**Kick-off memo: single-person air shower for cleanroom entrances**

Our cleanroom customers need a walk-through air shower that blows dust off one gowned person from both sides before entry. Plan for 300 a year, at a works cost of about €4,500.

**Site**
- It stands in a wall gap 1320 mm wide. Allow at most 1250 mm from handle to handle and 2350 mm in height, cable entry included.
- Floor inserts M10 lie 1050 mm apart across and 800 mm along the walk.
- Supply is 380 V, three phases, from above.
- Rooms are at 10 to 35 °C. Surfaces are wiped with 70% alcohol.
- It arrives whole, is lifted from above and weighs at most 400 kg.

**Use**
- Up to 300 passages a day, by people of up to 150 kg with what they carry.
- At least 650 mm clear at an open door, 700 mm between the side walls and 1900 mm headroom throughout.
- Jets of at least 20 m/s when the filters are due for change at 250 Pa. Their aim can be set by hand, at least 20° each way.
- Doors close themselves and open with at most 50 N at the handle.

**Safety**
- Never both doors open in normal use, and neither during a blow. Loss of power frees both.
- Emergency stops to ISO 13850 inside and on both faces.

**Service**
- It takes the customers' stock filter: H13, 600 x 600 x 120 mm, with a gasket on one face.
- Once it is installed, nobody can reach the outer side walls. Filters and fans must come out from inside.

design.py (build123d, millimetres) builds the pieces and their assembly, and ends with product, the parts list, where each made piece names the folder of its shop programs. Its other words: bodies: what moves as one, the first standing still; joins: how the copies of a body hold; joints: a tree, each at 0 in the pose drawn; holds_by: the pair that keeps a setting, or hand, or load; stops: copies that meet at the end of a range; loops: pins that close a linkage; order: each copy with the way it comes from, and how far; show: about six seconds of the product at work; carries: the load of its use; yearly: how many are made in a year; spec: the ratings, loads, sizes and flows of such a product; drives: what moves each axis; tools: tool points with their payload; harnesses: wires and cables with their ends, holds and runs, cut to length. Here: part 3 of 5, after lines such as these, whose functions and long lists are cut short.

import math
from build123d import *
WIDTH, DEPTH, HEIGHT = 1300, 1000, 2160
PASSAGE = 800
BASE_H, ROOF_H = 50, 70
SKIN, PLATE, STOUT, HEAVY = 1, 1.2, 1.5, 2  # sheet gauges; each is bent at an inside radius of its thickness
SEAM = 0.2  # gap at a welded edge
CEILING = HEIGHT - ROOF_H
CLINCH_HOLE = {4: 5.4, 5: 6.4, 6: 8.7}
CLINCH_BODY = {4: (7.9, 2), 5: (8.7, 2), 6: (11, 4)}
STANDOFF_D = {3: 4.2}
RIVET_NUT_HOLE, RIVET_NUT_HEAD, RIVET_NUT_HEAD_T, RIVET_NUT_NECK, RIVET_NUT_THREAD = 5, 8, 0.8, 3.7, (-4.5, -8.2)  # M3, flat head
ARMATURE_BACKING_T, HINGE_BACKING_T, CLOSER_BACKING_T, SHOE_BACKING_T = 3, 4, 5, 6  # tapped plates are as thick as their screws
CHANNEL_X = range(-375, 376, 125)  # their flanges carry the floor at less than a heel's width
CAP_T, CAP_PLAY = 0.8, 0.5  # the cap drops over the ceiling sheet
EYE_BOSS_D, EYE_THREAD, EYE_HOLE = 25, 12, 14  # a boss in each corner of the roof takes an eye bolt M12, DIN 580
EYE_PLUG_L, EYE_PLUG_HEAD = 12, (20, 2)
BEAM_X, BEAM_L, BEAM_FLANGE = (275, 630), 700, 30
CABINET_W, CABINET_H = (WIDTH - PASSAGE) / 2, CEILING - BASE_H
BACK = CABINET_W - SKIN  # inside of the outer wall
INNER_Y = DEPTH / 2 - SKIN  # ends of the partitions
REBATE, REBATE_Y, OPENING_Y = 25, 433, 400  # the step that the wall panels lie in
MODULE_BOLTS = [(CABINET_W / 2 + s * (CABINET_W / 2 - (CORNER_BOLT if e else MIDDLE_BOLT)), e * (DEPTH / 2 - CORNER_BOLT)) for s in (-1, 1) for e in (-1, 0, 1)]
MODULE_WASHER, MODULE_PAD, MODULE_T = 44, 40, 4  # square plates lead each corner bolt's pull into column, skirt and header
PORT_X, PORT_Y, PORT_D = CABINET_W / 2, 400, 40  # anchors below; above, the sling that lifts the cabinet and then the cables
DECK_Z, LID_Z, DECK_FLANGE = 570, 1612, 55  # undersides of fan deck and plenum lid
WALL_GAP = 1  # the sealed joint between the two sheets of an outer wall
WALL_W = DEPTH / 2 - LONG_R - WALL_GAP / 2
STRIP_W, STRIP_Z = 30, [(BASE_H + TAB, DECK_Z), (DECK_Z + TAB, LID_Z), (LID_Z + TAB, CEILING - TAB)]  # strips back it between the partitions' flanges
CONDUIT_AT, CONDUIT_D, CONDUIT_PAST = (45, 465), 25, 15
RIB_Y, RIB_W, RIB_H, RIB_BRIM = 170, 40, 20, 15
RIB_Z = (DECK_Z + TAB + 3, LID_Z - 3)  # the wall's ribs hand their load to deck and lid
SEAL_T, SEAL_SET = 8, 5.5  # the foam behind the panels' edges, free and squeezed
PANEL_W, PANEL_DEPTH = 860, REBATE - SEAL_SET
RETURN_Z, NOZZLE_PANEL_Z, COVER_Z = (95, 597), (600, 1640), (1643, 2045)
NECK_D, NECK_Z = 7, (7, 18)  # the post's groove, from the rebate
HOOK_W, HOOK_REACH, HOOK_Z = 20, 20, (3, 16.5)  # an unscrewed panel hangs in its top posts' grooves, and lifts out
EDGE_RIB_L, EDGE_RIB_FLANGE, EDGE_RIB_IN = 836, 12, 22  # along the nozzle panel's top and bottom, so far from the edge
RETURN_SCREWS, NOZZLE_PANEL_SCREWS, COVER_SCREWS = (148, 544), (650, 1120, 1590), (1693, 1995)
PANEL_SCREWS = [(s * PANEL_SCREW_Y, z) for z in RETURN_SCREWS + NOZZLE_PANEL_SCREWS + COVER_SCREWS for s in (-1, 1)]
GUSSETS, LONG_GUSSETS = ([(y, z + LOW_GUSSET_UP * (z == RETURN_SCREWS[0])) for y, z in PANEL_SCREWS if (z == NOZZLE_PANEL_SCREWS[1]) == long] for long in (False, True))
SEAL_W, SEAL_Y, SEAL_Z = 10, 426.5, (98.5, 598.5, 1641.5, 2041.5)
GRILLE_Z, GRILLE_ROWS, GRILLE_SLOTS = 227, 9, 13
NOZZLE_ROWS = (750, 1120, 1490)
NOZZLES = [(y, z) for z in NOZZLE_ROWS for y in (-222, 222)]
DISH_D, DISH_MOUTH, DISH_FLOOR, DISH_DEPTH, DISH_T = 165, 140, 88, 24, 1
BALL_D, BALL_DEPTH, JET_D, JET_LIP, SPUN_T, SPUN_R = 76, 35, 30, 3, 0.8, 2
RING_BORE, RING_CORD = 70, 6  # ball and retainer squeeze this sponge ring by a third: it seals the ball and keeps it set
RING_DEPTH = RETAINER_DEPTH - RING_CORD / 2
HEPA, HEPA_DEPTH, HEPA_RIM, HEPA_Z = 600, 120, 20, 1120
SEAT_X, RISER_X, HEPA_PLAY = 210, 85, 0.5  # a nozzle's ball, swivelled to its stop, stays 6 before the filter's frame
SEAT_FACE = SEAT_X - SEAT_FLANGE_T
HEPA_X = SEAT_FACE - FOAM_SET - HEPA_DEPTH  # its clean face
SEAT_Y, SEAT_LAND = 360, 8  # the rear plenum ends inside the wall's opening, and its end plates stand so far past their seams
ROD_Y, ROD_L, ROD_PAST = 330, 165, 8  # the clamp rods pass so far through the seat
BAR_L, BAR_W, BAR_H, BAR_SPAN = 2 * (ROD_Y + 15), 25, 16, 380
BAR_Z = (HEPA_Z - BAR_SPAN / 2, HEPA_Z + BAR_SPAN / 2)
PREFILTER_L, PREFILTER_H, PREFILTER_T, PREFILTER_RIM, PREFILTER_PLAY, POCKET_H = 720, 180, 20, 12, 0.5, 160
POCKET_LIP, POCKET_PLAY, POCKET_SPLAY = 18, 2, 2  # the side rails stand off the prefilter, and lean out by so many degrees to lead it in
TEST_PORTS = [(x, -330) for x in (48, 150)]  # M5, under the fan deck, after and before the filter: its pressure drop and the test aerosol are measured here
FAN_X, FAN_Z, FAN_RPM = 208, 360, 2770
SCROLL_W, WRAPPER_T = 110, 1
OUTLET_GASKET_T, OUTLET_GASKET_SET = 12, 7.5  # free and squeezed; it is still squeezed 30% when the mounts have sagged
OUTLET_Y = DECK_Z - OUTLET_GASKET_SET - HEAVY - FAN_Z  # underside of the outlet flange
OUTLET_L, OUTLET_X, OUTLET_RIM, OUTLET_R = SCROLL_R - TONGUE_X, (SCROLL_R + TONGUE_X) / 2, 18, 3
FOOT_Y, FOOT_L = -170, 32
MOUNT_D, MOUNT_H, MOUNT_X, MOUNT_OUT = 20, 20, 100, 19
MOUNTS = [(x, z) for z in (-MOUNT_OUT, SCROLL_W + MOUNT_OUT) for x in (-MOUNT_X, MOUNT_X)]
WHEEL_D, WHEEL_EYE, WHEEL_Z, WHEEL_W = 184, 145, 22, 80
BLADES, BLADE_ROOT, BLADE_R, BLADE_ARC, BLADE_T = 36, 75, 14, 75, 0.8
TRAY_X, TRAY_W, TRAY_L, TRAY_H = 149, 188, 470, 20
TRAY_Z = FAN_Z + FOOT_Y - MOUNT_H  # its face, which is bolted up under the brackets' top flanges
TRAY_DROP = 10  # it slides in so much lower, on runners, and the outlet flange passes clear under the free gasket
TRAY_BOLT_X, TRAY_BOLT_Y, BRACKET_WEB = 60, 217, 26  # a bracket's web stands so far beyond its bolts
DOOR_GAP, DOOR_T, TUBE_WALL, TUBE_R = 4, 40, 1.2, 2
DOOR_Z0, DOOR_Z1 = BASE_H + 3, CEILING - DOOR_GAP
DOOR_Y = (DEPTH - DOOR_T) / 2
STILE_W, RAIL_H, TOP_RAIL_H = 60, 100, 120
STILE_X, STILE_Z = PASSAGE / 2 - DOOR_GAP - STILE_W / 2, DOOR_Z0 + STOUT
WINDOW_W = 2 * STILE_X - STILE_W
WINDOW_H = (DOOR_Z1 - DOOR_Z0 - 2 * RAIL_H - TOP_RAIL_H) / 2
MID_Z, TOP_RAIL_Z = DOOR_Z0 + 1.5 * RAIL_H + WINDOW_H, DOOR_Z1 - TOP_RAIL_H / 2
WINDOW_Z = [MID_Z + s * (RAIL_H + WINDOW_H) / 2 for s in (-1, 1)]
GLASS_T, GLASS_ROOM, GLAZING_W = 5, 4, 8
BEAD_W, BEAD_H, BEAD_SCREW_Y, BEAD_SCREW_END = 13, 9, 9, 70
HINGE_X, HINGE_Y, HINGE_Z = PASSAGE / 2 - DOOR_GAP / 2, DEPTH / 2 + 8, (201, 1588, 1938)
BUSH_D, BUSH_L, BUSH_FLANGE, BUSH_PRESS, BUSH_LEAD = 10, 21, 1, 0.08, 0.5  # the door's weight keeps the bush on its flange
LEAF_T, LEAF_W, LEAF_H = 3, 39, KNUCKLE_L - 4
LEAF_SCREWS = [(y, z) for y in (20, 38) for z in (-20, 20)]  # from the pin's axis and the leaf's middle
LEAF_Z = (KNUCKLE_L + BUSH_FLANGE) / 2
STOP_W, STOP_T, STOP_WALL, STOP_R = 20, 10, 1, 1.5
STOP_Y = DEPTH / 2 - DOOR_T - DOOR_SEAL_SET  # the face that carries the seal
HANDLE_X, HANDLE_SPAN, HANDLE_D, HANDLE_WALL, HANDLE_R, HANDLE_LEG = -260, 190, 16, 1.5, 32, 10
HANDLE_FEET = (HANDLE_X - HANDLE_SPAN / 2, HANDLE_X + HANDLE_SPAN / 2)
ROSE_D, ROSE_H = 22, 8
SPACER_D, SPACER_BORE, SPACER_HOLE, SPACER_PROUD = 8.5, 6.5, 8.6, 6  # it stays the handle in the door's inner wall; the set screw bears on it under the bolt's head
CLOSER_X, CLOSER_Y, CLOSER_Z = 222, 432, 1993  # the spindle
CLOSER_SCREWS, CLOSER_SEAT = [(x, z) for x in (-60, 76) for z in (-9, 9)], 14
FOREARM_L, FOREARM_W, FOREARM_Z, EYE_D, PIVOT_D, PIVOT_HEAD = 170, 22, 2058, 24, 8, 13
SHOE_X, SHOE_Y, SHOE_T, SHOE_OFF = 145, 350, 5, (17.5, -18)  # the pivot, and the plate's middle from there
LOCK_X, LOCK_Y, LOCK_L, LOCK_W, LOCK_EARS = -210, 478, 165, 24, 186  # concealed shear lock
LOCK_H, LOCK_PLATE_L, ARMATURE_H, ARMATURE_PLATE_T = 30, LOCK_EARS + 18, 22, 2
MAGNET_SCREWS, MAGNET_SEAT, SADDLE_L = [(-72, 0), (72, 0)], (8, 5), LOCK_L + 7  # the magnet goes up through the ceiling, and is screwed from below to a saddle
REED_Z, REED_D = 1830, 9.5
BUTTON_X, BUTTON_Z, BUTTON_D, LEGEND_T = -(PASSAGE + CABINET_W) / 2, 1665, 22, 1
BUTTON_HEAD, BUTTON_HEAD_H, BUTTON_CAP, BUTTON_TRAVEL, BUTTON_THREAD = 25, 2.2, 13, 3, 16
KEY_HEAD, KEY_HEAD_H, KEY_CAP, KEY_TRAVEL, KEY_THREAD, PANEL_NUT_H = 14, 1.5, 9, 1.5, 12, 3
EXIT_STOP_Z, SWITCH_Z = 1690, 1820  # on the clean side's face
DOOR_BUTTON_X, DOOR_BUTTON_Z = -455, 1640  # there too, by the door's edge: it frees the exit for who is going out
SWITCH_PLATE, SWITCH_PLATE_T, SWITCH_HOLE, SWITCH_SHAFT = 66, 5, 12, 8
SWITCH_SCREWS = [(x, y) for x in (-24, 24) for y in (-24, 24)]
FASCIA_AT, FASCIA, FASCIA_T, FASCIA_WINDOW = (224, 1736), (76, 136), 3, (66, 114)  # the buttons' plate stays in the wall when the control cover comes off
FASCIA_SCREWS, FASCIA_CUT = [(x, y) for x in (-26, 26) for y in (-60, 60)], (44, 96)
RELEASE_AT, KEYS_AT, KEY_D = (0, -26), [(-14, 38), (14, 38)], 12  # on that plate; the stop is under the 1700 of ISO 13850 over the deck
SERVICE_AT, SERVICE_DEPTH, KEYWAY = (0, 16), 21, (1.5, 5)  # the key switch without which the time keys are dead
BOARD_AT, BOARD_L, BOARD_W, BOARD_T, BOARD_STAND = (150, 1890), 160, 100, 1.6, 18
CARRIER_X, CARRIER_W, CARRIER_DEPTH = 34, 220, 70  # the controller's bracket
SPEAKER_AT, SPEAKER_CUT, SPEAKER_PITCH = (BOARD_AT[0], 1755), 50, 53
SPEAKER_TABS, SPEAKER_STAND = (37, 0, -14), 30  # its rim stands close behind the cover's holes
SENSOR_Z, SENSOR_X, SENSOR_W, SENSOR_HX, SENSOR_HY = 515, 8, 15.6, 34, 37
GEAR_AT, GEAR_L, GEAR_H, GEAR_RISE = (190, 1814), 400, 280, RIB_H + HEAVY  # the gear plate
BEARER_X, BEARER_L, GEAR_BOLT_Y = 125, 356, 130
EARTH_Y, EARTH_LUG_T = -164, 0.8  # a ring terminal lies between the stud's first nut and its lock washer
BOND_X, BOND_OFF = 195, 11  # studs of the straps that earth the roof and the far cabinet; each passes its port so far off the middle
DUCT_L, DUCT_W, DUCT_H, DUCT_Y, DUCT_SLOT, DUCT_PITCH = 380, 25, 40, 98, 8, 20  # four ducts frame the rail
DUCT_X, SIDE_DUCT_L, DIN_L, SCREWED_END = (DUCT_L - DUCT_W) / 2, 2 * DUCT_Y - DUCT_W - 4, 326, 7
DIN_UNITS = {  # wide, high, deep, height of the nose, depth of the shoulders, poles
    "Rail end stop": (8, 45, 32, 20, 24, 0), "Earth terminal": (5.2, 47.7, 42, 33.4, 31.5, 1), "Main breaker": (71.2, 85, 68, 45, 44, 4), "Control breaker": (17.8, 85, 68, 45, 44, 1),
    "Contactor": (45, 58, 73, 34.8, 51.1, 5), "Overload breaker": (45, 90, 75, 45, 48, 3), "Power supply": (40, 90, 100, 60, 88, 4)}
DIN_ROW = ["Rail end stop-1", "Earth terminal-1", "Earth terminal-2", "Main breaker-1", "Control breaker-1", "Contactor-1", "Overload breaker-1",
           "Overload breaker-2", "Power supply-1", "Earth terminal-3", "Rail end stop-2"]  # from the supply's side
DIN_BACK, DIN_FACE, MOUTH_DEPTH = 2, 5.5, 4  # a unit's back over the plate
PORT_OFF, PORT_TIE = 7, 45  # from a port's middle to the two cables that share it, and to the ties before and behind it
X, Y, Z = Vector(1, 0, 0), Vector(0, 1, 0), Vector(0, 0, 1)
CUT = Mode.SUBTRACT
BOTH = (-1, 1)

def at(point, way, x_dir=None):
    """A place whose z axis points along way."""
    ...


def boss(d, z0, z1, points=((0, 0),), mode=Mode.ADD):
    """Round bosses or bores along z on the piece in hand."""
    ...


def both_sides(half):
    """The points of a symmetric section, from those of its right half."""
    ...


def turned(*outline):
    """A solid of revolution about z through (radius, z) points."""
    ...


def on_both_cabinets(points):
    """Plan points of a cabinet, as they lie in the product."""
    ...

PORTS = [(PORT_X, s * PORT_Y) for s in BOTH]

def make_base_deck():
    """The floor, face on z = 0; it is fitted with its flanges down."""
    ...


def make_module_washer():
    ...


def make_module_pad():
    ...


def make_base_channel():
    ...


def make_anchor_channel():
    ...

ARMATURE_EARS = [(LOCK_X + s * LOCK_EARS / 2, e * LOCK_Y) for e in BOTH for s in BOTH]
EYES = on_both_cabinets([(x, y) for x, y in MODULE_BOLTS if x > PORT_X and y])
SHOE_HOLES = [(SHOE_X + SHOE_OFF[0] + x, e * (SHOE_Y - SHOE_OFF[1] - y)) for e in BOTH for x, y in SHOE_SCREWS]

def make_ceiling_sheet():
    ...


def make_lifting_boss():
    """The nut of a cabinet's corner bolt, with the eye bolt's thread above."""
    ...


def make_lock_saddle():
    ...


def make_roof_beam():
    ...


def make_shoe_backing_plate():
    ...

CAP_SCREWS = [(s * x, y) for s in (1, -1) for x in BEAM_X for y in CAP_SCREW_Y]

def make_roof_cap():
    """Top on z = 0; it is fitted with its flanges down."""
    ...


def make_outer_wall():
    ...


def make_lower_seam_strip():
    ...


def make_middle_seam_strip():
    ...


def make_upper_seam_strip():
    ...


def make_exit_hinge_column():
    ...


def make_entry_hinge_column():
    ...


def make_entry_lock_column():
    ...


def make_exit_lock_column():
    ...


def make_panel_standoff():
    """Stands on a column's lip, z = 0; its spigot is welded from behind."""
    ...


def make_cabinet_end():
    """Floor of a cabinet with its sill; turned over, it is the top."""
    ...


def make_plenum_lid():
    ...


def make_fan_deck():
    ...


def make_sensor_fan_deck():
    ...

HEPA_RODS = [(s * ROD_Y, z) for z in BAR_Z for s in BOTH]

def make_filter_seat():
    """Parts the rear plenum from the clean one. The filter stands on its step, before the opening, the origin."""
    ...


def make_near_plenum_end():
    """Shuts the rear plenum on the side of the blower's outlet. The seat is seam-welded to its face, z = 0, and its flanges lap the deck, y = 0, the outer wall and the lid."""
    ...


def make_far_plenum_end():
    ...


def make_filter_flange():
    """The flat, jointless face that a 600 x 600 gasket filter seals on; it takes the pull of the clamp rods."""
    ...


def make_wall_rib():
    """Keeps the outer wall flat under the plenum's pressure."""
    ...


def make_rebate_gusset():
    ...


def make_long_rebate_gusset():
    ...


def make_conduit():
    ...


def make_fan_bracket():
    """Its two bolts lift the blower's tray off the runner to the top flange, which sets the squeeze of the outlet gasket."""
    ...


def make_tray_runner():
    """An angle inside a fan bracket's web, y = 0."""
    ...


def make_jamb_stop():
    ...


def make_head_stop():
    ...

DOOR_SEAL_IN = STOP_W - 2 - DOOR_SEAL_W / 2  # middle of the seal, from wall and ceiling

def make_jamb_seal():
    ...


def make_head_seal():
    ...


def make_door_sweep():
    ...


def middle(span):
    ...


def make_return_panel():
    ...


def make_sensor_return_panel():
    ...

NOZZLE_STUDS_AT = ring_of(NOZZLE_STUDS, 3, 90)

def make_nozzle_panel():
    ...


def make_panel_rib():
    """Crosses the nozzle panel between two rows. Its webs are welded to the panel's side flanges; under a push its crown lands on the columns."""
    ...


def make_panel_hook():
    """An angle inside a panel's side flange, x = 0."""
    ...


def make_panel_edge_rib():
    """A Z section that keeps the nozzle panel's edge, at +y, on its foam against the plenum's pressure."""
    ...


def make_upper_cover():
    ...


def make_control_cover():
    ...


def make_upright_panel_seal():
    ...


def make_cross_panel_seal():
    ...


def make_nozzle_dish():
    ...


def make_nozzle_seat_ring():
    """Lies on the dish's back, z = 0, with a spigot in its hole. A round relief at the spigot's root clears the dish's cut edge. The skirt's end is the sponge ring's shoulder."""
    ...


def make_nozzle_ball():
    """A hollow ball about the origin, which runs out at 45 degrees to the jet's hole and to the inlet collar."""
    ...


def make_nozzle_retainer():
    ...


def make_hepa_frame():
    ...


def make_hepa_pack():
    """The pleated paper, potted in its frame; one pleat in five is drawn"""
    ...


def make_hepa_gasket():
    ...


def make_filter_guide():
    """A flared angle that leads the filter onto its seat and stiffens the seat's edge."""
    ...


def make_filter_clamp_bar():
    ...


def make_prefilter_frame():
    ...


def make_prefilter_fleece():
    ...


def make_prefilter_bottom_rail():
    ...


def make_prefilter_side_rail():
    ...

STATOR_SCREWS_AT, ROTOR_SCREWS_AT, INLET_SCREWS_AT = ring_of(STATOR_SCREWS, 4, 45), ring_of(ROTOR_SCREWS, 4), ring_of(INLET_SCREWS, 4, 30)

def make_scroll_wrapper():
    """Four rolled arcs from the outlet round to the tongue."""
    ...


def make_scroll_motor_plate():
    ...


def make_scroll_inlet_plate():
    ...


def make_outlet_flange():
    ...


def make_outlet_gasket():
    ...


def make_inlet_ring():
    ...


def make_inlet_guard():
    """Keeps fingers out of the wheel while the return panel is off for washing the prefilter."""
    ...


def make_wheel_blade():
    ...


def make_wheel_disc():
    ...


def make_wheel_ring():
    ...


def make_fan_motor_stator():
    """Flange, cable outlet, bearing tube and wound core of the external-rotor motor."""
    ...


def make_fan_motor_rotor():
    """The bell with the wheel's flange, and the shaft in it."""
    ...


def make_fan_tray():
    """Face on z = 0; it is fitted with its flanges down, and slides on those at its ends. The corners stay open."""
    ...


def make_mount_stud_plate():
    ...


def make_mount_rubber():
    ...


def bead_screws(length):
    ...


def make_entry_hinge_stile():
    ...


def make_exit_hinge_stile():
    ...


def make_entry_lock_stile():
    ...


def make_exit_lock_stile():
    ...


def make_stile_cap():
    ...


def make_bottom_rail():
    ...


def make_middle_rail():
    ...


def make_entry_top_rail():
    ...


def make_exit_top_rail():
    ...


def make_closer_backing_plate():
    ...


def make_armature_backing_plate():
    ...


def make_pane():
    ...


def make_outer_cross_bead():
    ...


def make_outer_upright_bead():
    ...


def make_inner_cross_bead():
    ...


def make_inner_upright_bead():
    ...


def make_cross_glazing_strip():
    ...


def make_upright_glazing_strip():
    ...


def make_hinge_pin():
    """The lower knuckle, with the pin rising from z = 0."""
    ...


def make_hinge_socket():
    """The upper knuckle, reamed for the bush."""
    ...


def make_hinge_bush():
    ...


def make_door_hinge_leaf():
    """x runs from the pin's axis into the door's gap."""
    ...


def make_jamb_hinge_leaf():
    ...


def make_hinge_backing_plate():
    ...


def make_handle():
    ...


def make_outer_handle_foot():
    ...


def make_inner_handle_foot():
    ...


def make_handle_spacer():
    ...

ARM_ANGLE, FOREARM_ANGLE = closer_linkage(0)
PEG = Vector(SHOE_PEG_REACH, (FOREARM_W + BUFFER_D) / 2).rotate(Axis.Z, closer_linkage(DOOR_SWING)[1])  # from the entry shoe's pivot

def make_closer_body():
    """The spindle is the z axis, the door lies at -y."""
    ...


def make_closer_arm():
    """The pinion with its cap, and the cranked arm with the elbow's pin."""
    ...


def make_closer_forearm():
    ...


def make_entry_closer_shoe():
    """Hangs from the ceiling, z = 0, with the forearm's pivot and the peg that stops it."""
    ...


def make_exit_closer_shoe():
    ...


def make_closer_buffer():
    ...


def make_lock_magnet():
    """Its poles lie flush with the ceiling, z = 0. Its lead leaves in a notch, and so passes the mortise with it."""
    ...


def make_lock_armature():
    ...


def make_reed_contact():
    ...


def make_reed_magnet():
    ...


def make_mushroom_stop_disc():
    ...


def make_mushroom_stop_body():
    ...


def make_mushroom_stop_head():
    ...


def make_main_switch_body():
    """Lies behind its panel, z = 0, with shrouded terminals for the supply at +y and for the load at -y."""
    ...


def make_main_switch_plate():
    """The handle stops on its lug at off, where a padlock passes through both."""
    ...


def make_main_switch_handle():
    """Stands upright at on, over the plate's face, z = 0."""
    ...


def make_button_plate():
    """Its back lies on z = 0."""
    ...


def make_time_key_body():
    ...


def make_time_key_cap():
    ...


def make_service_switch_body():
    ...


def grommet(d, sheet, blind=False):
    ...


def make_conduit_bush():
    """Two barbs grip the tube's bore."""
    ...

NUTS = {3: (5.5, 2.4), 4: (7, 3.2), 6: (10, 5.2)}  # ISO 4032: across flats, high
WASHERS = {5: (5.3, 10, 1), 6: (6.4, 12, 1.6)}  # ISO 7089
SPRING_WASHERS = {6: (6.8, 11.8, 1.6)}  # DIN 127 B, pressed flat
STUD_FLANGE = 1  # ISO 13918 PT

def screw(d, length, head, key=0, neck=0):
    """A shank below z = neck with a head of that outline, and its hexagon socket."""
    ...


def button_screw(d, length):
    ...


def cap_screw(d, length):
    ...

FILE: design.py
def countersunk_screw(d, length):
    return screw(d, length, [(1.12 * d, 0)], 0.625 * d, -0.62 * d)


def blanking_screw(d, length, head, high):
    return screw(d, length, [(head / 2, 0), (head / 2, high / 2), (head / 2 - high, high)], d / 2)


def set_screw(d, length):
    return screw(d, length, [(0.45 * d, 0)], d / 2, -0.2)


def hexagon(flats, high, bore=0):
    with BuildPart() as part:
        with BuildSketch():
            RegularPolygon(flats / 2, 6, major_radius=False)
            if bore:
                Circle(bore / 2, mode=CUT)
        extrude(amount=high)
    return part.part


def hex_bolt(d, length):
    with BuildPart() as bolt:
        add(screw(d, length, [(d / 2, 1)]))
        add(hexagon(NUTS[d][0], 2 * d / 3))
    return bolt.part


def nut(d):
    return hexagon(*NUTS[d], d)


def lock_nut(d):
    """ISO 7040: the nylon ring lies in a collar on the hexagon."""
    flats, high = NUTS[d]
    with BuildPart() as part:
        add(nut(d))
        add(turned((d / 2, high), (0.47 * flats, high), (0.4 * flats, high + 0.3 * d), (d / 2, high + 0.3 * d)))
    return part.part


def wing_nut(d):
    with BuildPart() as part:
        add(turned((0, 0), (d, 0), (0.8 * d, 1.3 * d), (0, 1.3 * d)))
        with BuildSketch(Plane.XZ):
            Polygon(*both_sides([(0.9 * d, 0.45 * d), (1.9 * d, 1.2 * d), (2.5 * d, 2.3 * d), (1.7 * d, 2.6 * d), (0.7 * d, 1.3 * d)]), align=None)
        extrude(amount=0.2 * d, both=True)
        boss(d, 0, 2 * d, mode=CUT)
    return part.part


def washer(d):
    bore, outside, t = WASHERS[d]
    return turned((bore / 2, 0), (outside / 2, 0), (outside / 2, t), (bore / 2, t))


def spring_washer(d):
    bore, outside, t = SPRING_WASHERS[d]
    with BuildPart() as ring:
        add(turned((bore / 2, 0), (outside / 2, 0), (outside / 2, t), (bore / 2, t)))
        with Locations(Pos(outside / 2, 0, t / 2) * Rot(30, 0, 0)):
            Box(outside / 2, 0.4, 4 * t, mode=CUT)  # the slanting split
    return ring.part


def clinch_nut(d):
    (body, high), shank = CLINCH_BODY[d], CLINCH_HOLE[d] / 2
    return turned((d / 2, -0.9), (shank, -0.9), (shank, 0), (body / 2, 0), (body / 2, high), (d / 2, high))


def rivet_nut(d):
    """The collar that folds out behind the wall as it is set is left off"""
    (first, last), body, head, neck = RIVET_NUT_THREAD, RIVET_NUT_HOLE / 2, RIVET_NUT_HEAD / 2, RIVET_NUT_NECK / 2
    return turned((d / 2, last), (body, last), (body, 0), (head, 0), (head, RIVET_NUT_HEAD_T), (neck, RIVET_NUT_HEAD_T), (neck, first), (d / 2, first))


def standoff(d, length):
    return turned((d / 2, 0), (STANDOFF_D[d] / 2, 0), (STANDOFF_D[d] / 2, length), (d / 2, length))


def clinch_stud(d, length):
    return turned((0, 0), (d / 2, 0), (d / 2, length - 0.12 * d), (0.38 * d, length), (0, length))


def weld_stud(d, length):
    return turned((0, 0), (d / 2 + 0.75, 0), (d / 2 + 0.75, STUD_FLANGE), (d / 2, STUD_FLANGE), (d / 2, length - 0.1 * d), (0.4 * d, length), (0, length))


def threaded_rod(d, length):
    return turned((0, -length), (d / 2, -length), (d / 2, 0), (0, 0))


def o_ring(bore, cord):
    with BuildPart() as ring:
        Torus((bore + cord) / 2, cord / 2)
    return ring.part


# ======================================================================== Places. Copies count from the hinge cabinet (+x) and from the entry (e = -1).
OVER = Rot(180, 0, 0)
SIDES = [Rot(0, 0, a) * Pos(PASSAGE / 2, 0, 0) for a in (0, 180)]
WALLS = [side * Location(Plane.YZ) for side in SIDES]  # x along the wall, y up, z into it
LEFT, CONTROL_WALL = SIDES[1], WALLS[1]
FLOORS = [side * Pos(0, 0, BASE_H) for side in SIDES]
TOPS = [side * Pos(0, 0, CEILING) * OVER for side in SIDES]
FANS = [side * at((FAN_X, 0, FAN_Z), -X, -Y) for side in SIDES]
GUARDS = [fan * Pos(0, 0, SCROLL_W + HEAVY + WRAPPER_T) for fan in FANS]
MOUNT_PLACES = [fan * at((x, FOOT_Y - MOUNT_H, z), Y) for fan in FANS for x, z in MOUNTS]
MOUNT_ENDS = MOUNT_PLACES + [place * Pos(0, 0, MOUNT_H) * OVER for place in MOUNT_PLACES]
FAN_BRACKETS = [side * Pos(TRAY_X, 0) * Rot(0, 0, a) * Pos(0, TRAY_BOLT_Y) for side in SIDES for a in (0, 180)]
TRAY_BOLTS = [side * Pos(TRAY_X + x * TRAY_BOLT_X, y * TRAY_BOLT_Y, TRAY_Z) for side in SIDES for y in (1, -1) for x in BOTH]
NOZZLE_PLACES = [wall * Pos(*p) for wall in WALLS for p in NOZZLES]
HEPA_PLACES = [wall * Pos(0, HEPA_Z, HEPA_X) for wall in WALLS]
ROD_PLACES = [wall * Pos(*p) for wall in WALLS for p in HEPA_RODS]
TEST_PORT_PLACES = [side * Pos(x, y, DECK_Z + PLATE) * OVER for side in SIDES for x, y in TEST_PORTS]
MODULE_PLACES = [end * Pos(x, y, PLATE) for end in FLOORS + TOPS for x, y in MODULE_BOLTS]
BASE_PADS = [Pos(x, y, BASE_H - STOUT) * OVER for x, y in on_both_cabinets(MODULE_BOLTS)]
ROOF_NUTS = [point for point in on_both_cabinets(MODULE_BOLTS) if point not in EYES]
HOOKS = [wall * Pos(0, screws[-1] + (NECK_D + HOOK_W) / 2 + SEAM) * Rot(0, 0, a) * Pos(PANEL_W / 2 - SKIN, 0)
         for wall in WALLS for screws in (RETURN_SCREWS, NOZZLE_PANEL_SCREWS, COVER_SCREWS) for a in (0, 180)]
PREFILTER_PLACES = [wall * Pos(0, GRILLE_Z, SKIN) for wall in WALLS]
HINGES = [(e, Vector(HINGE_X, e * HINGE_Y, z)) for e in BOTH for z in HINGE_Z]
JAMB_LEAVES = [at(p + (DOOR_GAP / 2, 0, -LEAF_Z), -X, Y * -e) for e, p in HINGES]
FEET = [at((x, e * (DEPTH / 2 - DOOR_T), MID_Z), Y * -e, -Z) for e in BOTH for x in HANDLE_FEET]  # on the doors' inner faces
OUTER_STOP = at((BUTTON_X, -DEPTH / 2, BUTTON_Z), -Y, X)
EXIT_STOP, MAIN_SWITCH = (at((BUTTON_X, DEPTH / 2, z), Y, -X) for z in (EXIT_STOP_Z, SWITCH_Z))
BUTTON_PLATE = CONTROL_WALL * Pos(*FASCIA_AT, CARRIER_X + STOUT - SPEAKER_STAND) * Rot(0, 180, 0)
MUSHROOMS = [BUTTON_PLATE * Pos(*RELEASE_AT, FASCIA_T), EXIT_STOP, OUTER_STOP]
KEYS = [BUTTON_PLATE * Pos(*p, FASCIA_T) for p in KEYS_AT]
SERVICE_SWITCH = BUTTON_PLATE * Pos(*SERVICE_AT, FASCIA_T)
DOOR_BUTTON = at((DOOR_BUTTON_X, DEPTH / 2, DOOR_BUTTON_Z), Y, -X)
CARRIER = CONTROL_WALL * Pos(*BOARD_AT, CARRIER_X)
BOARD = CARRIER * Pos(0, 0, STOUT - BOARD_STAND) * Rot(0, 180, 0)  # its parts face the booth
SPEAKER = CONTROL_WALL * Pos(*SPEAKER_AT, CARRIER_X + STOUT - SPEAKER_STAND) * Rot(0, 180, 0)
SENSOR = LEFT * at((SENSOR_X, -SENSOR_W / 2, SENSOR_Z), Y, -X)
GEAR = at((SKIN - WIDTH / 2, *GEAR_AT), X, Y)
GEAR_FACE = GEAR * Pos(0, 0, GEAR_RISE)
BEARERS = [GEAR * Pos(s * BEARER_X, 0) for s in BOTH]
EARTH_LUGS = [bearer * Pos(0, EARTH_Y, RIB_H + STUD_FLANGE + NUTS[6][1]) for bearer in BEARERS]
BOND_STUDS = [side * Pos(BOND_X, s * PORT_Y, CEILING) * face * Pos(0, 0, PLATE) for side, s in zip(SIDES, BOTH) for face in (OVER, Pos())]  # under a cabinet's top, and on the ceiling sheet
BOND_LUGS = [stud * Pos(0, 0, STUD_FLANGE + NUTS[6][1]) for stud in BOND_STUDS]
DUCTS = [GEAR_FACE * Rot(0, 0, a) * Pos(0, DUCT_Y) for a in (0, 180)]
SIDE_DUCTS = [GEAR_FACE * Rot(0, 0, a) * Pos(0, DUCT_X) for a in (90, 270)]
LOCKS = [Pos(LOCK_X, e * LOCK_Y, CEILING) * Rot(0, 0, 90 + 90 * e) for e in BOTH]
REEDS = [at((-PASSAGE / 2, e * DOOR_Y, REED_Z), X) for e in BOTH]
ROOF = Pos(0, 0, CEILING + PLATE)
FLANGE_Y = [BOARD_AT[0] + s * CARRIER_W / 2 for s in BOTH]  # where cables pass the controller's bracket
BRACKET_TIES = {"to roof": (25, 1, 21), "to entry": (25, 1, -17), "to exit": (25, -1, 50), "to gear": (55, -1, 18), "to buttons": (25, -1, -22)}  # behind its face, side, over the board's middle
CROSSING_Y = 440  # of the right fan's cable in the roof

TIES = {  # the copy that a tie mount is stuck to, and its place
    **{f"{name} {spot}": (host, place) for k, (name, post) in enumerate((("right", "Exit hinge column-1"), ("left", "Entry lock column-1"))) for spot, host, place in (
        ("scroll", f"Scroll motor plate-{k + 1}", FANS[k] * at((-90, 0, -HEAVY), -Z, X)),
        ("wall", f"Outer wall-{2 * k + 2}", SIDES[k] * at((BACK, 410, FAN_Z), -X, Y)),
        ("column foot", post, SIDES[k] * at((160, INNER_Y, FAN_Z + 40), -Y, X)),
        ("column", post, SIDES[k] * at((160, INNER_Y, GEAR_AT[1] - DUCT_Y), -Y, X)))},
    **{f"{name} {spot}": (host, SIDES[k] * place) for k, (name, s) in enumerate((("right", 1), ("left", -1))) for spot, host, place in (
        *[(f"riser {n + 1}", f"Outer wall-{k + 2}", at((BACK, s * CROSSING_Y, z), -X, Z)) for n, z in enumerate((1791, 1888, 1985))],
        ("under port", f"Cabinet end-{k + 3}", at((PORT_X + PORT_TIE, s * (PORT_Y + PORT_OFF), CEILING - PLATE), -Z, X)),
        ("over port", "Ceiling sheet-1", ROOF * Pos(PORT_X - PORT_TIE, s * (PORT_Y + PORT_OFF))))},
    **{f"crossing {k + 1}": ("Ceiling sheet-1", ROOF * Pos(x, CROSSING_Y)) for k, x in enumerate(range(375, -376, -125))},
    **{f"top wall {k + 1}": ("Outer wall-4", LEFT * at((BACK, y, GEAR_AT[1] - DUCT_Y), -X, Y)) for k, y in enumerate((400, 260, 120))},
    **{f"deck {k + 1}": ("Sensor fan deck-1", LEFT * at((50, y, DECK_Z), -Z, Y)) for k, y in enumerate((190, 330))},
    "sensor riser": ("Entry lock column-1", LEFT * at((85, INNER_Y, 1785), -Y, Z)),
    **{name: ("Controller bracket-1", LEFT * at((CARRIER_X + x, FLANGE_Y[s > 0], BOARD_AT[1] + z), Y * s, X)) for name, (x, s, z) in BRACKET_TIES.items()},
    **{f"top {k + 1}": ("Cabinet end-4", LEFT * at((85, y, CEILING - PLATE), -Z, Y)) for k, y in enumerate(range(-40, -401, -120))},
    **{f"exit column {k + 1}": ("Exit lock column-1", LEFT * at((85, -INNER_Y, z), Y, Z)) for k, z in enumerate((2000, 1940))},
    **{f"roof port {k + 1}": ("Ceiling sheet-1", ROOF * Pos(x, -PORT_Y)) for k, x in enumerate((-420, -280))},
    "to lamp": ("Ceiling sheet-1", ROOF * at((-165, 50, 0), Z, Y)),
    **{f"roof {k + 1}": ("Ceiling sheet-1", ROOF * at((LOCK_X, y, 0), Z, Y)) for k, y in enumerate(range(-320, 201, 130))},
    "behind buttons": ("Controller bracket-1", LEFT * at((CARRIER_X + STOUT, BOARD_AT[0], EXIT_STOP_Z), X, Y)),
    **{f"lid {k + 1}": ("Plenum lid-2", LEFT * at((85, y, LID_Z + PLATE), Z, Y)) for k, y in enumerate((-60, -190, -320))},
}


def round_windows(upright, inner=True):
    """Places of the strips along the windows' sides, or along their tops and bottoms."""
    turns, half = ((90, 270), WINDOW_W / 2) if upright else ((0, 180), WINDOW_H / 2)
    return [Pos(0, e * DOOR_Y, z) * Rot(0, a, 0) * Pos(0, 0, -half) * Rot(0, 0, 180 * ((e > 0) == inner)) for e in BOTH for z in WINDOW_Z for a in turns]


BEAD_FIXINGS = [place * Pos(x, BEAD_SCREW_Y) for upright, length in enumerate((WINDOW_W, WINDOW_H)) for place in round_windows(upright, False) for x in bead_screws(length)]


def kind_of(copy):
    return copy.rpartition("-")[0]


def rail_x(copy):
    widths, k = [DIN_UNITS[kind_of(unit)][0] for unit in DIN_ROW], DIN_ROW.index(copy)
    return (sum(widths) - widths[k]) / 2 - sum(widths[:k])


def on_rail(kind):
    return [GEAR_FACE * Pos(rail_x(copy), 0, DIN_BACK) for copy in DIN_ROW if kind_of(copy) == kind]


def behind_rebates(screws):
    return [side * Pos(REBATE + SKIN, 0, z) * Rot(180 * (y < 0), 0, 0) * Pos(0, REBATE_Y + SKIN) for side in SIDES for y, z in screws]


def each(piece, places):
    return [place * piece for place in places]


if __name__ == "__main__":
    assembly = Compound(children=[
        Pos(0, 0, BASE_H) * OVER * make_base_deck(),  # Base deck-1
        *each(make_base_channel(), [Pos(x, 0) for x in CHANNEL_X]),  # Base channel
        *each(make_anchor_channel(), [side * Pos(PORT_X, 0) for side in SIDES]),  # Anchor channel
        *each(make_module_pad(), BASE_PADS + [ROOF * Pos(*p) for p in on_both_cabinets(MODULE_BOLTS)]),  # Module pad
        *each(clinch_nut(6), [pad * Pos(0, 0, MODULE_T) for pad in BASE_PADS]),  # Base nut
        *each(make_outer_wall(), [wall * Pos(s * (WALL_W + WALL_GAP) / 2, BASE_H + CABINET_H / 2, BACK) for wall in WALLS for s in BOTH]),  # Outer wall
        *each(make_lower_seam_strip(), [wall * Pos(0, middle(STRIP_Z[0]), BACK - SKIN) for wall in WALLS]),  # Lower seam strip
        *each(make_middle_seam_strip(), [wall * Pos(0, middle(STRIP_Z[1]), BACK - SKIN) for wall in WALLS]),  # Middle seam strip
        *each(make_upper_seam_strip(), [wall * Pos(0, middle(STRIP_Z[2]), BACK - SKIN) for wall in WALLS]),  # Upper seam strip
        FLOORS[0] * make_entry_hinge_column(),  # Entry hinge column-1
        FLOORS[0] * make_exit_hinge_column(),  # Exit hinge column-1
        FLOORS[1] * make_entry_lock_column(),  # Entry lock column-1
        FLOORS[1] * make_exit_lock_column(),  # Exit lock column-1
        *each(make_cabinet_end(), FLOORS + TOPS),  # Cabinet end
        SIDES[0] * Pos(0, 0, DECK_Z) * make_fan_deck(),  # Fan deck-1
        LEFT * Pos(0, 0, DECK_Z) * make_sensor_fan_deck(),  # Sensor fan deck-1
        *each(make_plenum_lid(), [side * Pos(0, 0, LID_Z) for side in SIDES]),  # Plenum lid
        *each(clinch_nut(5), [place * OVER for place in TEST_PORT_PLACES]),  # Test port nut
        *each(washer(5), [place * Pos(0, 0, PLATE) for place in TEST_PORT_PLACES]),  # Test port washer
        *each(cap_screw(5, 8), [place * Pos(0, 0, PLATE + WASHERS[5][2]) for place in TEST_PORT_PLACES]),  # Test port screw
        *each(make_filter_seat(), [side * Pos(SEAT_X, 0, HEPA_Z) for side in SIDES]),  # Filter seat
        *each(make_near_plenum_end(), [side * at((0, -SEAT_Y, DECK_Z + PLATE), -Y, X) for side in SIDES]),  # Near plenum end
        *each(make_far_plenum_end(), [side * at((0, SEAT_Y, DECK_Z + PLATE), Y, X) for side in SIDES]),  # Far plenum end
        *each(make_filter_flange(), [wall * Pos(0, HEPA_Z, SEAT_FACE) for wall in WALLS]),  # Filter flange
        *each(make_filter_guide(), [wall * Pos(0, HEPA_Z, SEAT_FACE) * Rot(0, 180, a) * Pos(0, HEPA / 2 + HEPA_PLAY) for wall in WALLS for a in (-90, 0, 90)]),  # Filter guide
        *each(make_wall_rib(), [side * at((BACK, s * RIB_Y, middle(RIB_Z)), -X, Y) for side in SIDES for s in BOTH]),  # Wall rib
        *each(make_conduit(), [side * Pos(*CONDUIT_AT, DECK_Z - CONDUIT_PAST) for side in SIDES]),  # Conduit
        *each(make_conduit_bush(), [side * Pos(*CONDUIT_AT) * end for end in (Pos(0, 0, DECK_Z - CONDUIT_PAST) * OVER, Pos(0, 0, LID_Z + CONDUIT_PAST)) for side in SIDES]),  # Conduit bush
        *each(make_fan_bracket(), [place * Pos(0, 0, BASE_H + PLATE) for place in FAN_BRACKETS]),  # Fan bracket
        *each(make_tray_runner(), [place * Pos(0, BRACKET_WEB - HEAVY, TRAY_Z - TRAY_H - TRAY_DROP - HEAVY) for place in FAN_BRACKETS]),  # Tray runner
        *each(make_panel_standoff(), [wall * Pos(y, z, REBATE) * OVER for wall in WALLS for y, z in PANEL_SCREWS]),  # Panel standoff
        *each(make_rebate_gusset(), behind_rebates(GUSSETS)),  # Rebate gusset
        *each(make_long_rebate_gusset(), behind_rebates(LONG_GUSSETS)),  # Long rebate gusset
        *each(make_module_washer(), MODULE_PLACES),  # Module washer
        *each(hex_bolt(6, 20), [place * Pos(0, 0, MODULE_T) for place in MODULE_PLACES]),  # Module bolt
        *each(grommet(PORT_D, PLATE, blind=True), [floor * Pos(x, y, PLATE) for floor in FLOORS for x, y in PORTS]),  # Anchor grommet
        *each(grommet(PORT_D, PLATE), [top * Pos(x, y, PLATE) for top in TOPS for x, y in PORTS]),  # Cable grommet
        Pos(0, 0, CEILING) * make_ceiling_sheet(),  # Ceiling sheet-1
        *each(make_roof_beam(), [Rot(0, 0, a) * Pos(x, 0, CEILING + PLATE) for a in (0, 180) for x in BEAM_X]),  # Roof beam
        *each(make_shoe_backing_plate(), [Pos(SHOE_X + SHOE_OFF[0], e * (SHOE_Y - SHOE_OFF[1]), CEILING + PLATE) for e in BOTH]),  # Shoe backing plate
        *each(clinch_nut(6), [ROOF * Pos(x, y, MODULE_T) for x, y in ROOF_NUTS]),  # Roof nut
        *each(make_lifting_boss(), [ROOF * Pos(x, y, MODULE_T) for x, y in EYES]),  # Lifting boss
        *each(blanking_screw(EYE_THREAD, EYE_PLUG_L, *EYE_PLUG_HEAD), [Pos(x, y, HEIGHT) for x, y in EYES]),  # Lifting boss plug
        *each(clinch_nut(4), [Pos(x, y, HEIGHT - CAP_T - PLATE) * OVER for x, y in CAP_SCREWS]),  # Beam nut
        Pos(0, 0, HEIGHT) * OVER * make_roof_cap(),  # Roof cap-1
        *each(button_screw(4, 8), [Pos(x, y, HEIGHT) for x, y in CAP_SCREWS]),  # Roof screw
        *each(make_jamb_stop(), [side * Pos(-STOP_W / 2, s * (STOP_Y - STOP_T / 2), BASE_H + CABINET_H / 2) for side in SIDES for s in BOTH]),  # Jamb stop
        *each(make_head_stop(), [Pos(0, e * (STOP_Y - STOP_T / 2), CEILING - STOP_W / 2) * Rot(0, 90, 0) for e in BOTH]),  # Head stop
        *each(make_jamb_seal(), [side * at((-DOOR_SEAL_IN, s * STOP_Y, BASE_H + CABINET_H / 2), Y * s, -X) for side in SIDES for s in BOTH]),  # Jamb seal
        *each(make_head_seal(), [at((0, e * STOP_Y, CEILING - DOOR_SEAL_IN), Y * e, -Z) for e in BOTH]),  # Head seal
        *each(make_scroll_motor_plate(), FANS),  # Scroll motor plate
        *each(make_scroll_wrapper(), FANS),  # Scroll wrapper
        *each(make_scroll_inlet_plate(), [fan * Pos(0, 0, SCROLL_W) for fan in FANS]),  # Scroll inlet plate
        *each(clinch_nut(4), [fan * Pos(x, y, SCROLL_W) * OVER for fan in FANS for x, y in INLET_SCREWS_AT]),  # Inlet nut
        *each(make_outlet_flange(), [fan * at((OUTLET_X, OUTLET_Y, SCROLL_W / 2), Y, X) for fan in FANS]),  # Outlet flange
        *each(make_outlet_gasket(), [fan * at((OUTLET_X, DECK_Z - OUTLET_GASKET_T - FAN_Z, SCROLL_W / 2), Y, X) for fan in FANS]),  # Outlet gasket
        *each(make_inlet_ring(), [fan * Pos(0, 0, SCROLL_W + HEAVY) for fan in FANS]),  # Inlet ring
        *each(make_inlet_guard(), GUARDS),  # Inlet guard
        *each(button_screw(4, 8), [place * Pos(x, y, HEAVY) for place in GUARDS for x, y in INLET_SCREWS_AT]),  # Inlet screw
        *each(make_fan_motor_stator(), FANS),  # Fan motor stator
        *each(make_fan_motor_rotor(), FANS),  # Fan motor rotor
        *each(cap_screw(6, 12), [fan * Pos(x, y, -HEAVY) * OVER for fan in FANS for x, y in STATOR_SCREWS_AT]),  # Motor screw with thread lock
        *each(make_wheel_disc(), [fan * Pos(0, 0, WHEEL_Z) for fan in FANS]),  # Wheel disc
        *each(make_wheel_blade(), [fan * Rot(0, 0, k * 360 / BLADES) * Pos(BLADE_ROOT, 0, WHEEL_Z) for fan in FANS for k in range(BLADES)]),  # Wheel blade
        *each(make_wheel_ring(), [fan * Pos(0, 0, WHEEL_Z + WHEEL_W - PLATE) for fan in FANS]),  # Wheel ring
        *each(cap_screw(4, 8), [fan * Pos(x, y, WHEEL_Z + PLATE) for fan in FANS for x, y in ROTOR_SCREWS_AT]),  # Wheel screw with thread lock
        *each(make_fan_tray(), [side * Pos(TRAY_X, 0, TRAY_Z) * OVER for side in SIDES]),  # Fan tray
        *each(clinch_nut(6), [place * Pos(0, 0, -HEAVY) * OVER for place in TRAY_BOLTS]),  # Tray nut
        *each(make_mount_stud_plate(), MOUNT_ENDS),  # Mount stud plate
        *each(make_mount_rubber(), MOUNT_PLACES),  # Mount rubber
        *each(lock_nut(6), [place * Pos(0, 0, -HEAVY) * OVER for place in MOUNT_ENDS]),  # Mount nut
        *each(washer(6), [place * Pos(0, 0, HEAVY) for place in TRAY_BOLTS]),  # Tray washer
        *each(hex_bolt(6, 20), [place * Pos(0, 0, HEAVY + WASHERS[6][2]) for place in TRAY_BOLTS]),  # Tray bolt
        *each(make_hepa_frame(), HEPA_PLACES),  # HEPA filter frame
        *each(make_hepa_pack(), HEPA_PLACES),  # HEPA filter pack
        *each(make_hepa_gasket(), [place * Pos(0, 0, HEPA_DEPTH) for place in HEPA_PLACES]),  # HEPA gasket
        *each(clinch_nut(6), [place * Pos(0, 0, SEAT_X) for place in ROD_PLACES]),  # Seat nut
        *each(threaded_rod(6, ROD_L), [place * Pos(0, 0, SEAT_X + ROD_PAST) for place in ROD_PLACES]),  # Clamp rod
        *each(nut(6), [place * Pos(0, 0, SEAT_FACE) * OVER for place in ROD_PLACES]),  # Rod lock nut
        *each(nut(6), [place * Pos(0, 0, HEPA_X - BAR_H + HEAVY) for place in ROD_PLACES]),  # Bar stop nut
        *each(make_filter_clamp_bar(), [wall * Pos(0, z, HEPA_X - BAR_H) for wall in WALLS for z in BAR_Z]),  # Filter clamp bar
        *each(wing_nut(6), [place * Pos(0, 0, HEPA_X - BAR_H) * OVER for place in ROD_PLACES]),  # Clamp wing nut
        *each(make_upright_panel_seal(), [wall * Pos(s * SEAL_Y, middle(SEAL_Z[::3]), REBATE - SEAL_T) for wall in WALLS for s in BOTH]),  # Upright panel seal
        *each(make_cross_panel_seal(), [wall * Pos(0, z, REBATE - SEAL_T) for wall in WALLS for z in SEAL_Z]),  # Cross panel seal
        WALLS[0] * Pos(0, middle(RETURN_Z)) * make_return_panel(),  # Return panel-1
        CONTROL_WALL * Pos(0, middle(RETURN_Z)) * make_sensor_return_panel(),  # Sensor return panel-1
        *each(make_nozzle_panel(), [wall * Pos(0, middle(NOZZLE_PANEL_Z)) for wall in WALLS]),  # Nozzle panel
        *each(make_panel_rib(), [wall * Pos(0, middle(NOZZLE_ROWS[k:k + 2]), SKIN) * Rot(0, 0, 90) for wall in WALLS for k in (0, 1)]),  # Panel rib
        *each(make_panel_edge_rib(), [wall * Pos(0, z, SKIN) * Rot(0, 0, a) * Pos(0, -EDGE_RIB_IN) for wall in WALLS for z, a in zip(NOZZLE_PANEL_Z, (180, 0))]),  # Panel edge rib
        WALLS[0] * Pos(0, middle(COVER_Z)) * make_upper_cover(),  # Upper cover-1
        CONTROL_WALL * Pos(0, middle(COVER_Z)) * make_control_cover(),  # Control cover-1
        *each(make_panel_hook(), HOOKS),  # Panel hook
        *each(button_screw(4, 10), [wall * Pos(*p) * OVER for wall in WALLS for p in PANEL_SCREWS]),  # Panel screw
        *each(make_prefilter_frame(), PREFILTER_PLACES),  # Prefilter frame
        *each(make_prefilter_fleece(), PREFILTER_PLACES),  # Prefilter fleece
        *each(make_prefilter_bottom_rail(), [place * Rot(0, 0, 180) * Pos(0, PREFILTER_H / 2) for place in PREFILTER_PLACES]),  # Prefilter bottom rail
        *each(make_prefilter_side_rail(), [place * Pos(-s * (PREFILTER_L / 2 + POCKET_PLAY), -PREFILTER_H / 2) * Rot(0, 0, s * (90 + POCKET_SPLAY)) * Pos(s * POCKET_H / 2, 0) for place in PREFILTER_PLACES for s in BOTH]),  # Prefilter side rail
        *each(make_nozzle_dish(), NOZZLE_PLACES),  # Nozzle dish
        *each(make_nozzle_seat_ring(), [place * Pos(0, 0, DISH_DEPTH + DISH_T) for place in NOZZLE_PLACES]),  # Nozzle seat ring
        *each(make_nozzle_ball(), [place * Pos(0, 0, BALL_DEPTH) for place in NOZZLE_PLACES]),  # Nozzle ball
        *each(o_ring(RING_BORE, RING_CORD), [place * Pos(0, 0, RING_DEPTH) for place in NOZZLE_PLACES]),  # Nozzle O-ring
        *each(make_nozzle_retainer(), NOZZLE_PLACES),  # Nozzle retainer
        *each(weld_stud(3, 8), [place * Pos(*p) for place in NOZZLE_PLACES for p in NOZZLE_STUDS_AT]),  # Nozzle stud
        *each(nut(3), [place * Pos(*p, SKIN + SPUN_T) for place in NOZZLE_PLACES for p in NOZZLE_STUDS_AT]),  # Nozzle nut
        Pos(STILE_X, -DOOR_Y, STILE_Z) * make_entry_hinge_stile(),  # Entry hinge stile-1
        Pos(STILE_X, DOOR_Y, STILE_Z) * make_exit_hinge_stile(),  # Exit hinge stile-1
        Pos(-STILE_X, -DOOR_Y, STILE_Z) * make_entry_lock_stile(),  # Entry lock stile-1
        Pos(-STILE_X, DOOR_Y, STILE_Z) * make_exit_lock_stile(),  # Exit lock stile-1
        Pos(0, -DOOR_Y, TOP_RAIL_Z) * make_entry_top_rail(),  # Entry top rail-1
        Pos(0, DOOR_Y, TOP_RAIL_Z) * make_exit_top_rail(),  # Exit top rail-1
        *each(make_middle_rail(), [Pos(0, -DOOR_Y, MID_Z), Pos(0, DOOR_Y, MID_Z) * OVER]),  # Middle rail
        *each(make_bottom_rail(), [Rot(0, 0, a) * Pos(0, -DOOR_Y, DOOR_Z0 + RAIL_H / 2) for a in (0, 180)]),  # Bottom rail
        *each(make_stile_cap(), [Pos(s * STILE_X, e * DOOR_Y, z) for e in BOTH for z in (DOOR_Z0, DOOR_Z1 - STOUT) for s in BOTH]),  # Stile cap
        *each(make_door_sweep(), [at((0, e * DOOR_Y, DOOR_Z0), -Z, Y * e) for e in BOTH]),  # Door sweep
        *each(make_closer_backing_plate(), [at((CLOSER_X, e * (DEPTH / 2 - DOOR_T + TUBE_WALL), CLOSER_Z), Y * e, X) for e in BOTH]),  # Closer backing plate
        *each(make_armature_backing_plate(), [Pos(x, y, DOOR_Z1 - TUBE_WALL) * OVER for x, y in ARMATURE_EARS]),  # Armature backing plate
        *each(make_pane(), [at((0, e * DOOR_Y - GLASS_T / 2, z), Y, X) for e in BOTH for z in WINDOW_Z]),  # Pane
        *each(make_cross_glazing_strip(), round_windows(False)),  # Cross glazing strip
        *each(make_upright_glazing_strip(), round_windows(True)),  # Upright glazing strip
        *each(make_outer_cross_bead(), round_windows(False, False)),  # Outer cross bead
        *each(make_outer_upright_bead(), round_windows(True, False)),  # Outer upright bead
        *each(make_inner_cross_bead(), round_windows(False)),  # Inner cross bead
        *each(make_inner_upright_bead(), round_windows(True)),  # Inner upright bead
        *each(rivet_nut(3), BEAD_FIXINGS),  # Bead rivet nut
        *each(countersunk_screw(3, 20), [place * Pos(0, 0, BEAD_H) for place in BEAD_FIXINGS]),  # Bead screw
        *each(make_hinge_pin(), [Pos(p - Z * BUSH_FLANGE / 2) for e, p in HINGES]),  # Hinge pin
        *each(make_hinge_bush(), [Pos(p - Z * BUSH_FLANGE / 2) for e, p in HINGES]),  # Hinge bush
        *each(make_hinge_socket(), [Pos(p + Z * BUSH_FLANGE / 2) for e, p in HINGES]),  # Hinge socket
        *each(make_door_hinge_leaf(), [at(p + (-DOOR_GAP / 2, 0, LEAF_Z), X, Y * -e) for e, p in HINGES]),  # Door hinge leaf
        *each(make_jamb_hinge_leaf(), JAMB_LEAVES),  # Jamb hinge leaf
        *each(make_hinge_backing_plate(), [place * Pos(0, 0, -SKIN - HINGE_BACKING_T) for place in JAMB_LEAVES]),  # Hinge backing plate
        *each(countersunk_screw(4, 10), [place * Pos(*p, LEAF_T) for place in JAMB_LEAVES for p in LEAF_SCREWS]),  # Hinge screw
        *each(make_handle(), [at((HANDLE_X, e * (DOOR_Y + s * (DOOR_T / 2 + ROSE_H)), MID_Z), Y * e * s, X) for e in BOTH for s in (1, -1)]),  # Handle
        *each(make_outer_handle_foot(), [foot * Pos(0, 0, -DOOR_T) * OVER for foot in FEET]),  # Outer handle foot
        *each(make_inner_handle_foot(), FEET),  # Inner handle foot
        *each(make_handle_spacer(), [foot * Pos(0, 0, TUBE_WALL - DOOR_T) for foot in FEET]),  # Handle spacer
        *each(cap_screw(6, 55), [foot * Pos(0, 0, SPACER_PROUD) for foot in FEET]),  # Handle bolt
        *each(set_screw(4, 6), [foot * at((SPACER_D / 2 + 6, 0, ROSE_H / 2), X) for foot in FEET]),  # Handle set screw
        *each(make_closer_body(), [Pos(CLOSER_X, -CLOSER_Y, CLOSER_Z), Pos(CLOSER_X, CLOSER_Y, CLOSER_Z) * OVER]),  # Closer body
        *each(make_closer_arm(), [Pos(CLOSER_X, e * CLOSER_Y, CLOSER_Z) * Rot(0, 0, -e * ARM_ANGLE) for e in BOTH]),  # Closer arm
        *each(make_closer_forearm(), [Pos(SHOE_X, e * SHOE_Y, FOREARM_Z) * Rot(0, 0, -e * FOREARM_ANGLE) for e in BOTH]),  # Closer forearm
        Pos(SHOE_X, -SHOE_Y, CEILING) * make_entry_closer_shoe(),  # Entry closer shoe-1
        Pos(SHOE_X, SHOE_Y, CEILING) * make_exit_closer_shoe(),  # Exit closer shoe-1
        *each(make_closer_buffer(), [Pos(SHOE_X + PEG.X, e * (SHOE_Y - PEG.Y), FOREARM_Z) for e in BOTH]),  # Closer buffer
        *each(cap_screw(5, 25), [at((CLOSER_X + x, e * (DEPTH / 2 - DOOR_T - CLOSER_SEAT), CLOSER_Z + z), Y * -e) for e in BOTH for x, z in CLOSER_SCREWS]),  # Closer screw
        *each(button_screw(6, 16), [Pos(x, y, CEILING - SHOE_T) * OVER for x, y in SHOE_HOLES]),  # Shoe screw
        *each(make_lock_magnet(), LOCKS),  # Lock magnet

        *each(make_lock_saddle(), [lock * Pos(0, 0, PLATE) for lock in LOCKS]),  # Lock saddle
        *each(clinch_nut(4), [lock * Pos(x, y, LOCK_H + STOUT) for lock in LOCKS for x, y in MAGNET_SCREWS]),  # Magnet nut
        *each(cap_screw(4, 30), [lock * Pos(x, y, MAGNET_SEAT[1]) * OVER for lock in LOCKS for x, y in MAGNET_SCREWS]),  # Magnet screw
        *each(make_lock_armature(), [Pos(LOCK_X, e * LOCK_Y, DOOR_Z1) for e in BOTH]),  # Lock armature
        *each(countersunk_screw(3, 8), [Pos(x, y, DOOR_Z1 + ARMATURE_PLATE_T) for x, y in ARMATURE_EARS]),  # Armature screw
        *each(make_reed_contact(), REEDS),  # Door reed switch
        *each(make_reed_magnet(), [at((DOOR_GAP - PASSAGE / 2, e * DOOR_Y, REED_Z), -X) for e in BOTH]),  # Reed magnet
        *each(make_mushroom_stop_disc(), MUSHROOMS),  # Mushroom stop disc
        *each(make_mushroom_stop_body(), [place * Pos(0, 0, LEGEND_T) for place in MUSHROOMS]),  # Mushroom stop body
        *each(make_mushroom_stop_head(), [place * Pos(0, 0, LEGEND_T) for place in MUSHROOMS]),  # Mushroom stop head
        *each(hexagon(BUTTON_HEAD, PANEL_NUT_H, BUTTON_D), [place * Pos(0, 0, -t) * OVER for place, t in zip(MUSHROOMS, (FASCIA_T, SKIN, SKIN))]),  # Mushroom stop nut
        MAIN_SWITCH * Pos(0, 0, -SKIN) * make_main_switch_body(),  # Main switch body-1
        MAIN_SWITCH * make_main_switch_plate(),  # Main switch plate-1
        MAIN_SWITCH * Pos(0, 0, SWITCH_PLATE_T) * make_main_switch_handle(),  # Main switch handle-1
        *each(button_screw(4, 12), [MAIN_SWITCH * Pos(x, y, SWITCH_PLATE_T) for x, y in SWITCH_SCREWS]),  # Main switch screw
        *each(standoff(3, SPEAKER_STAND), [BUTTON_PLATE * Pos(x, y, -SPEAKER_STAND) for x, y in FASCIA_SCREWS]),  # Button plate standoff
        BUTTON_PLATE * make_button_plate(),  # Button plate-1
        *each(countersunk_screw(3, 8), [BUTTON_PLATE * Pos(x, y, FASCIA_T) for x, y in FASCIA_SCREWS]),  # Button plate screw
        *each(make_time_key_body(), KEYS),  # Time key body
        *each(make_time_key_cap(), KEYS),  # Time key cap
        *each(hexagon(KEY_HEAD, PANEL_NUT_H, KEY_D), [place * Pos(0, 0, -FASCIA_T) * OVER for place in KEYS]),  # Time key nut
        SERVICE_SWITCH * make_service_switch_body(),  # Service switch body-1
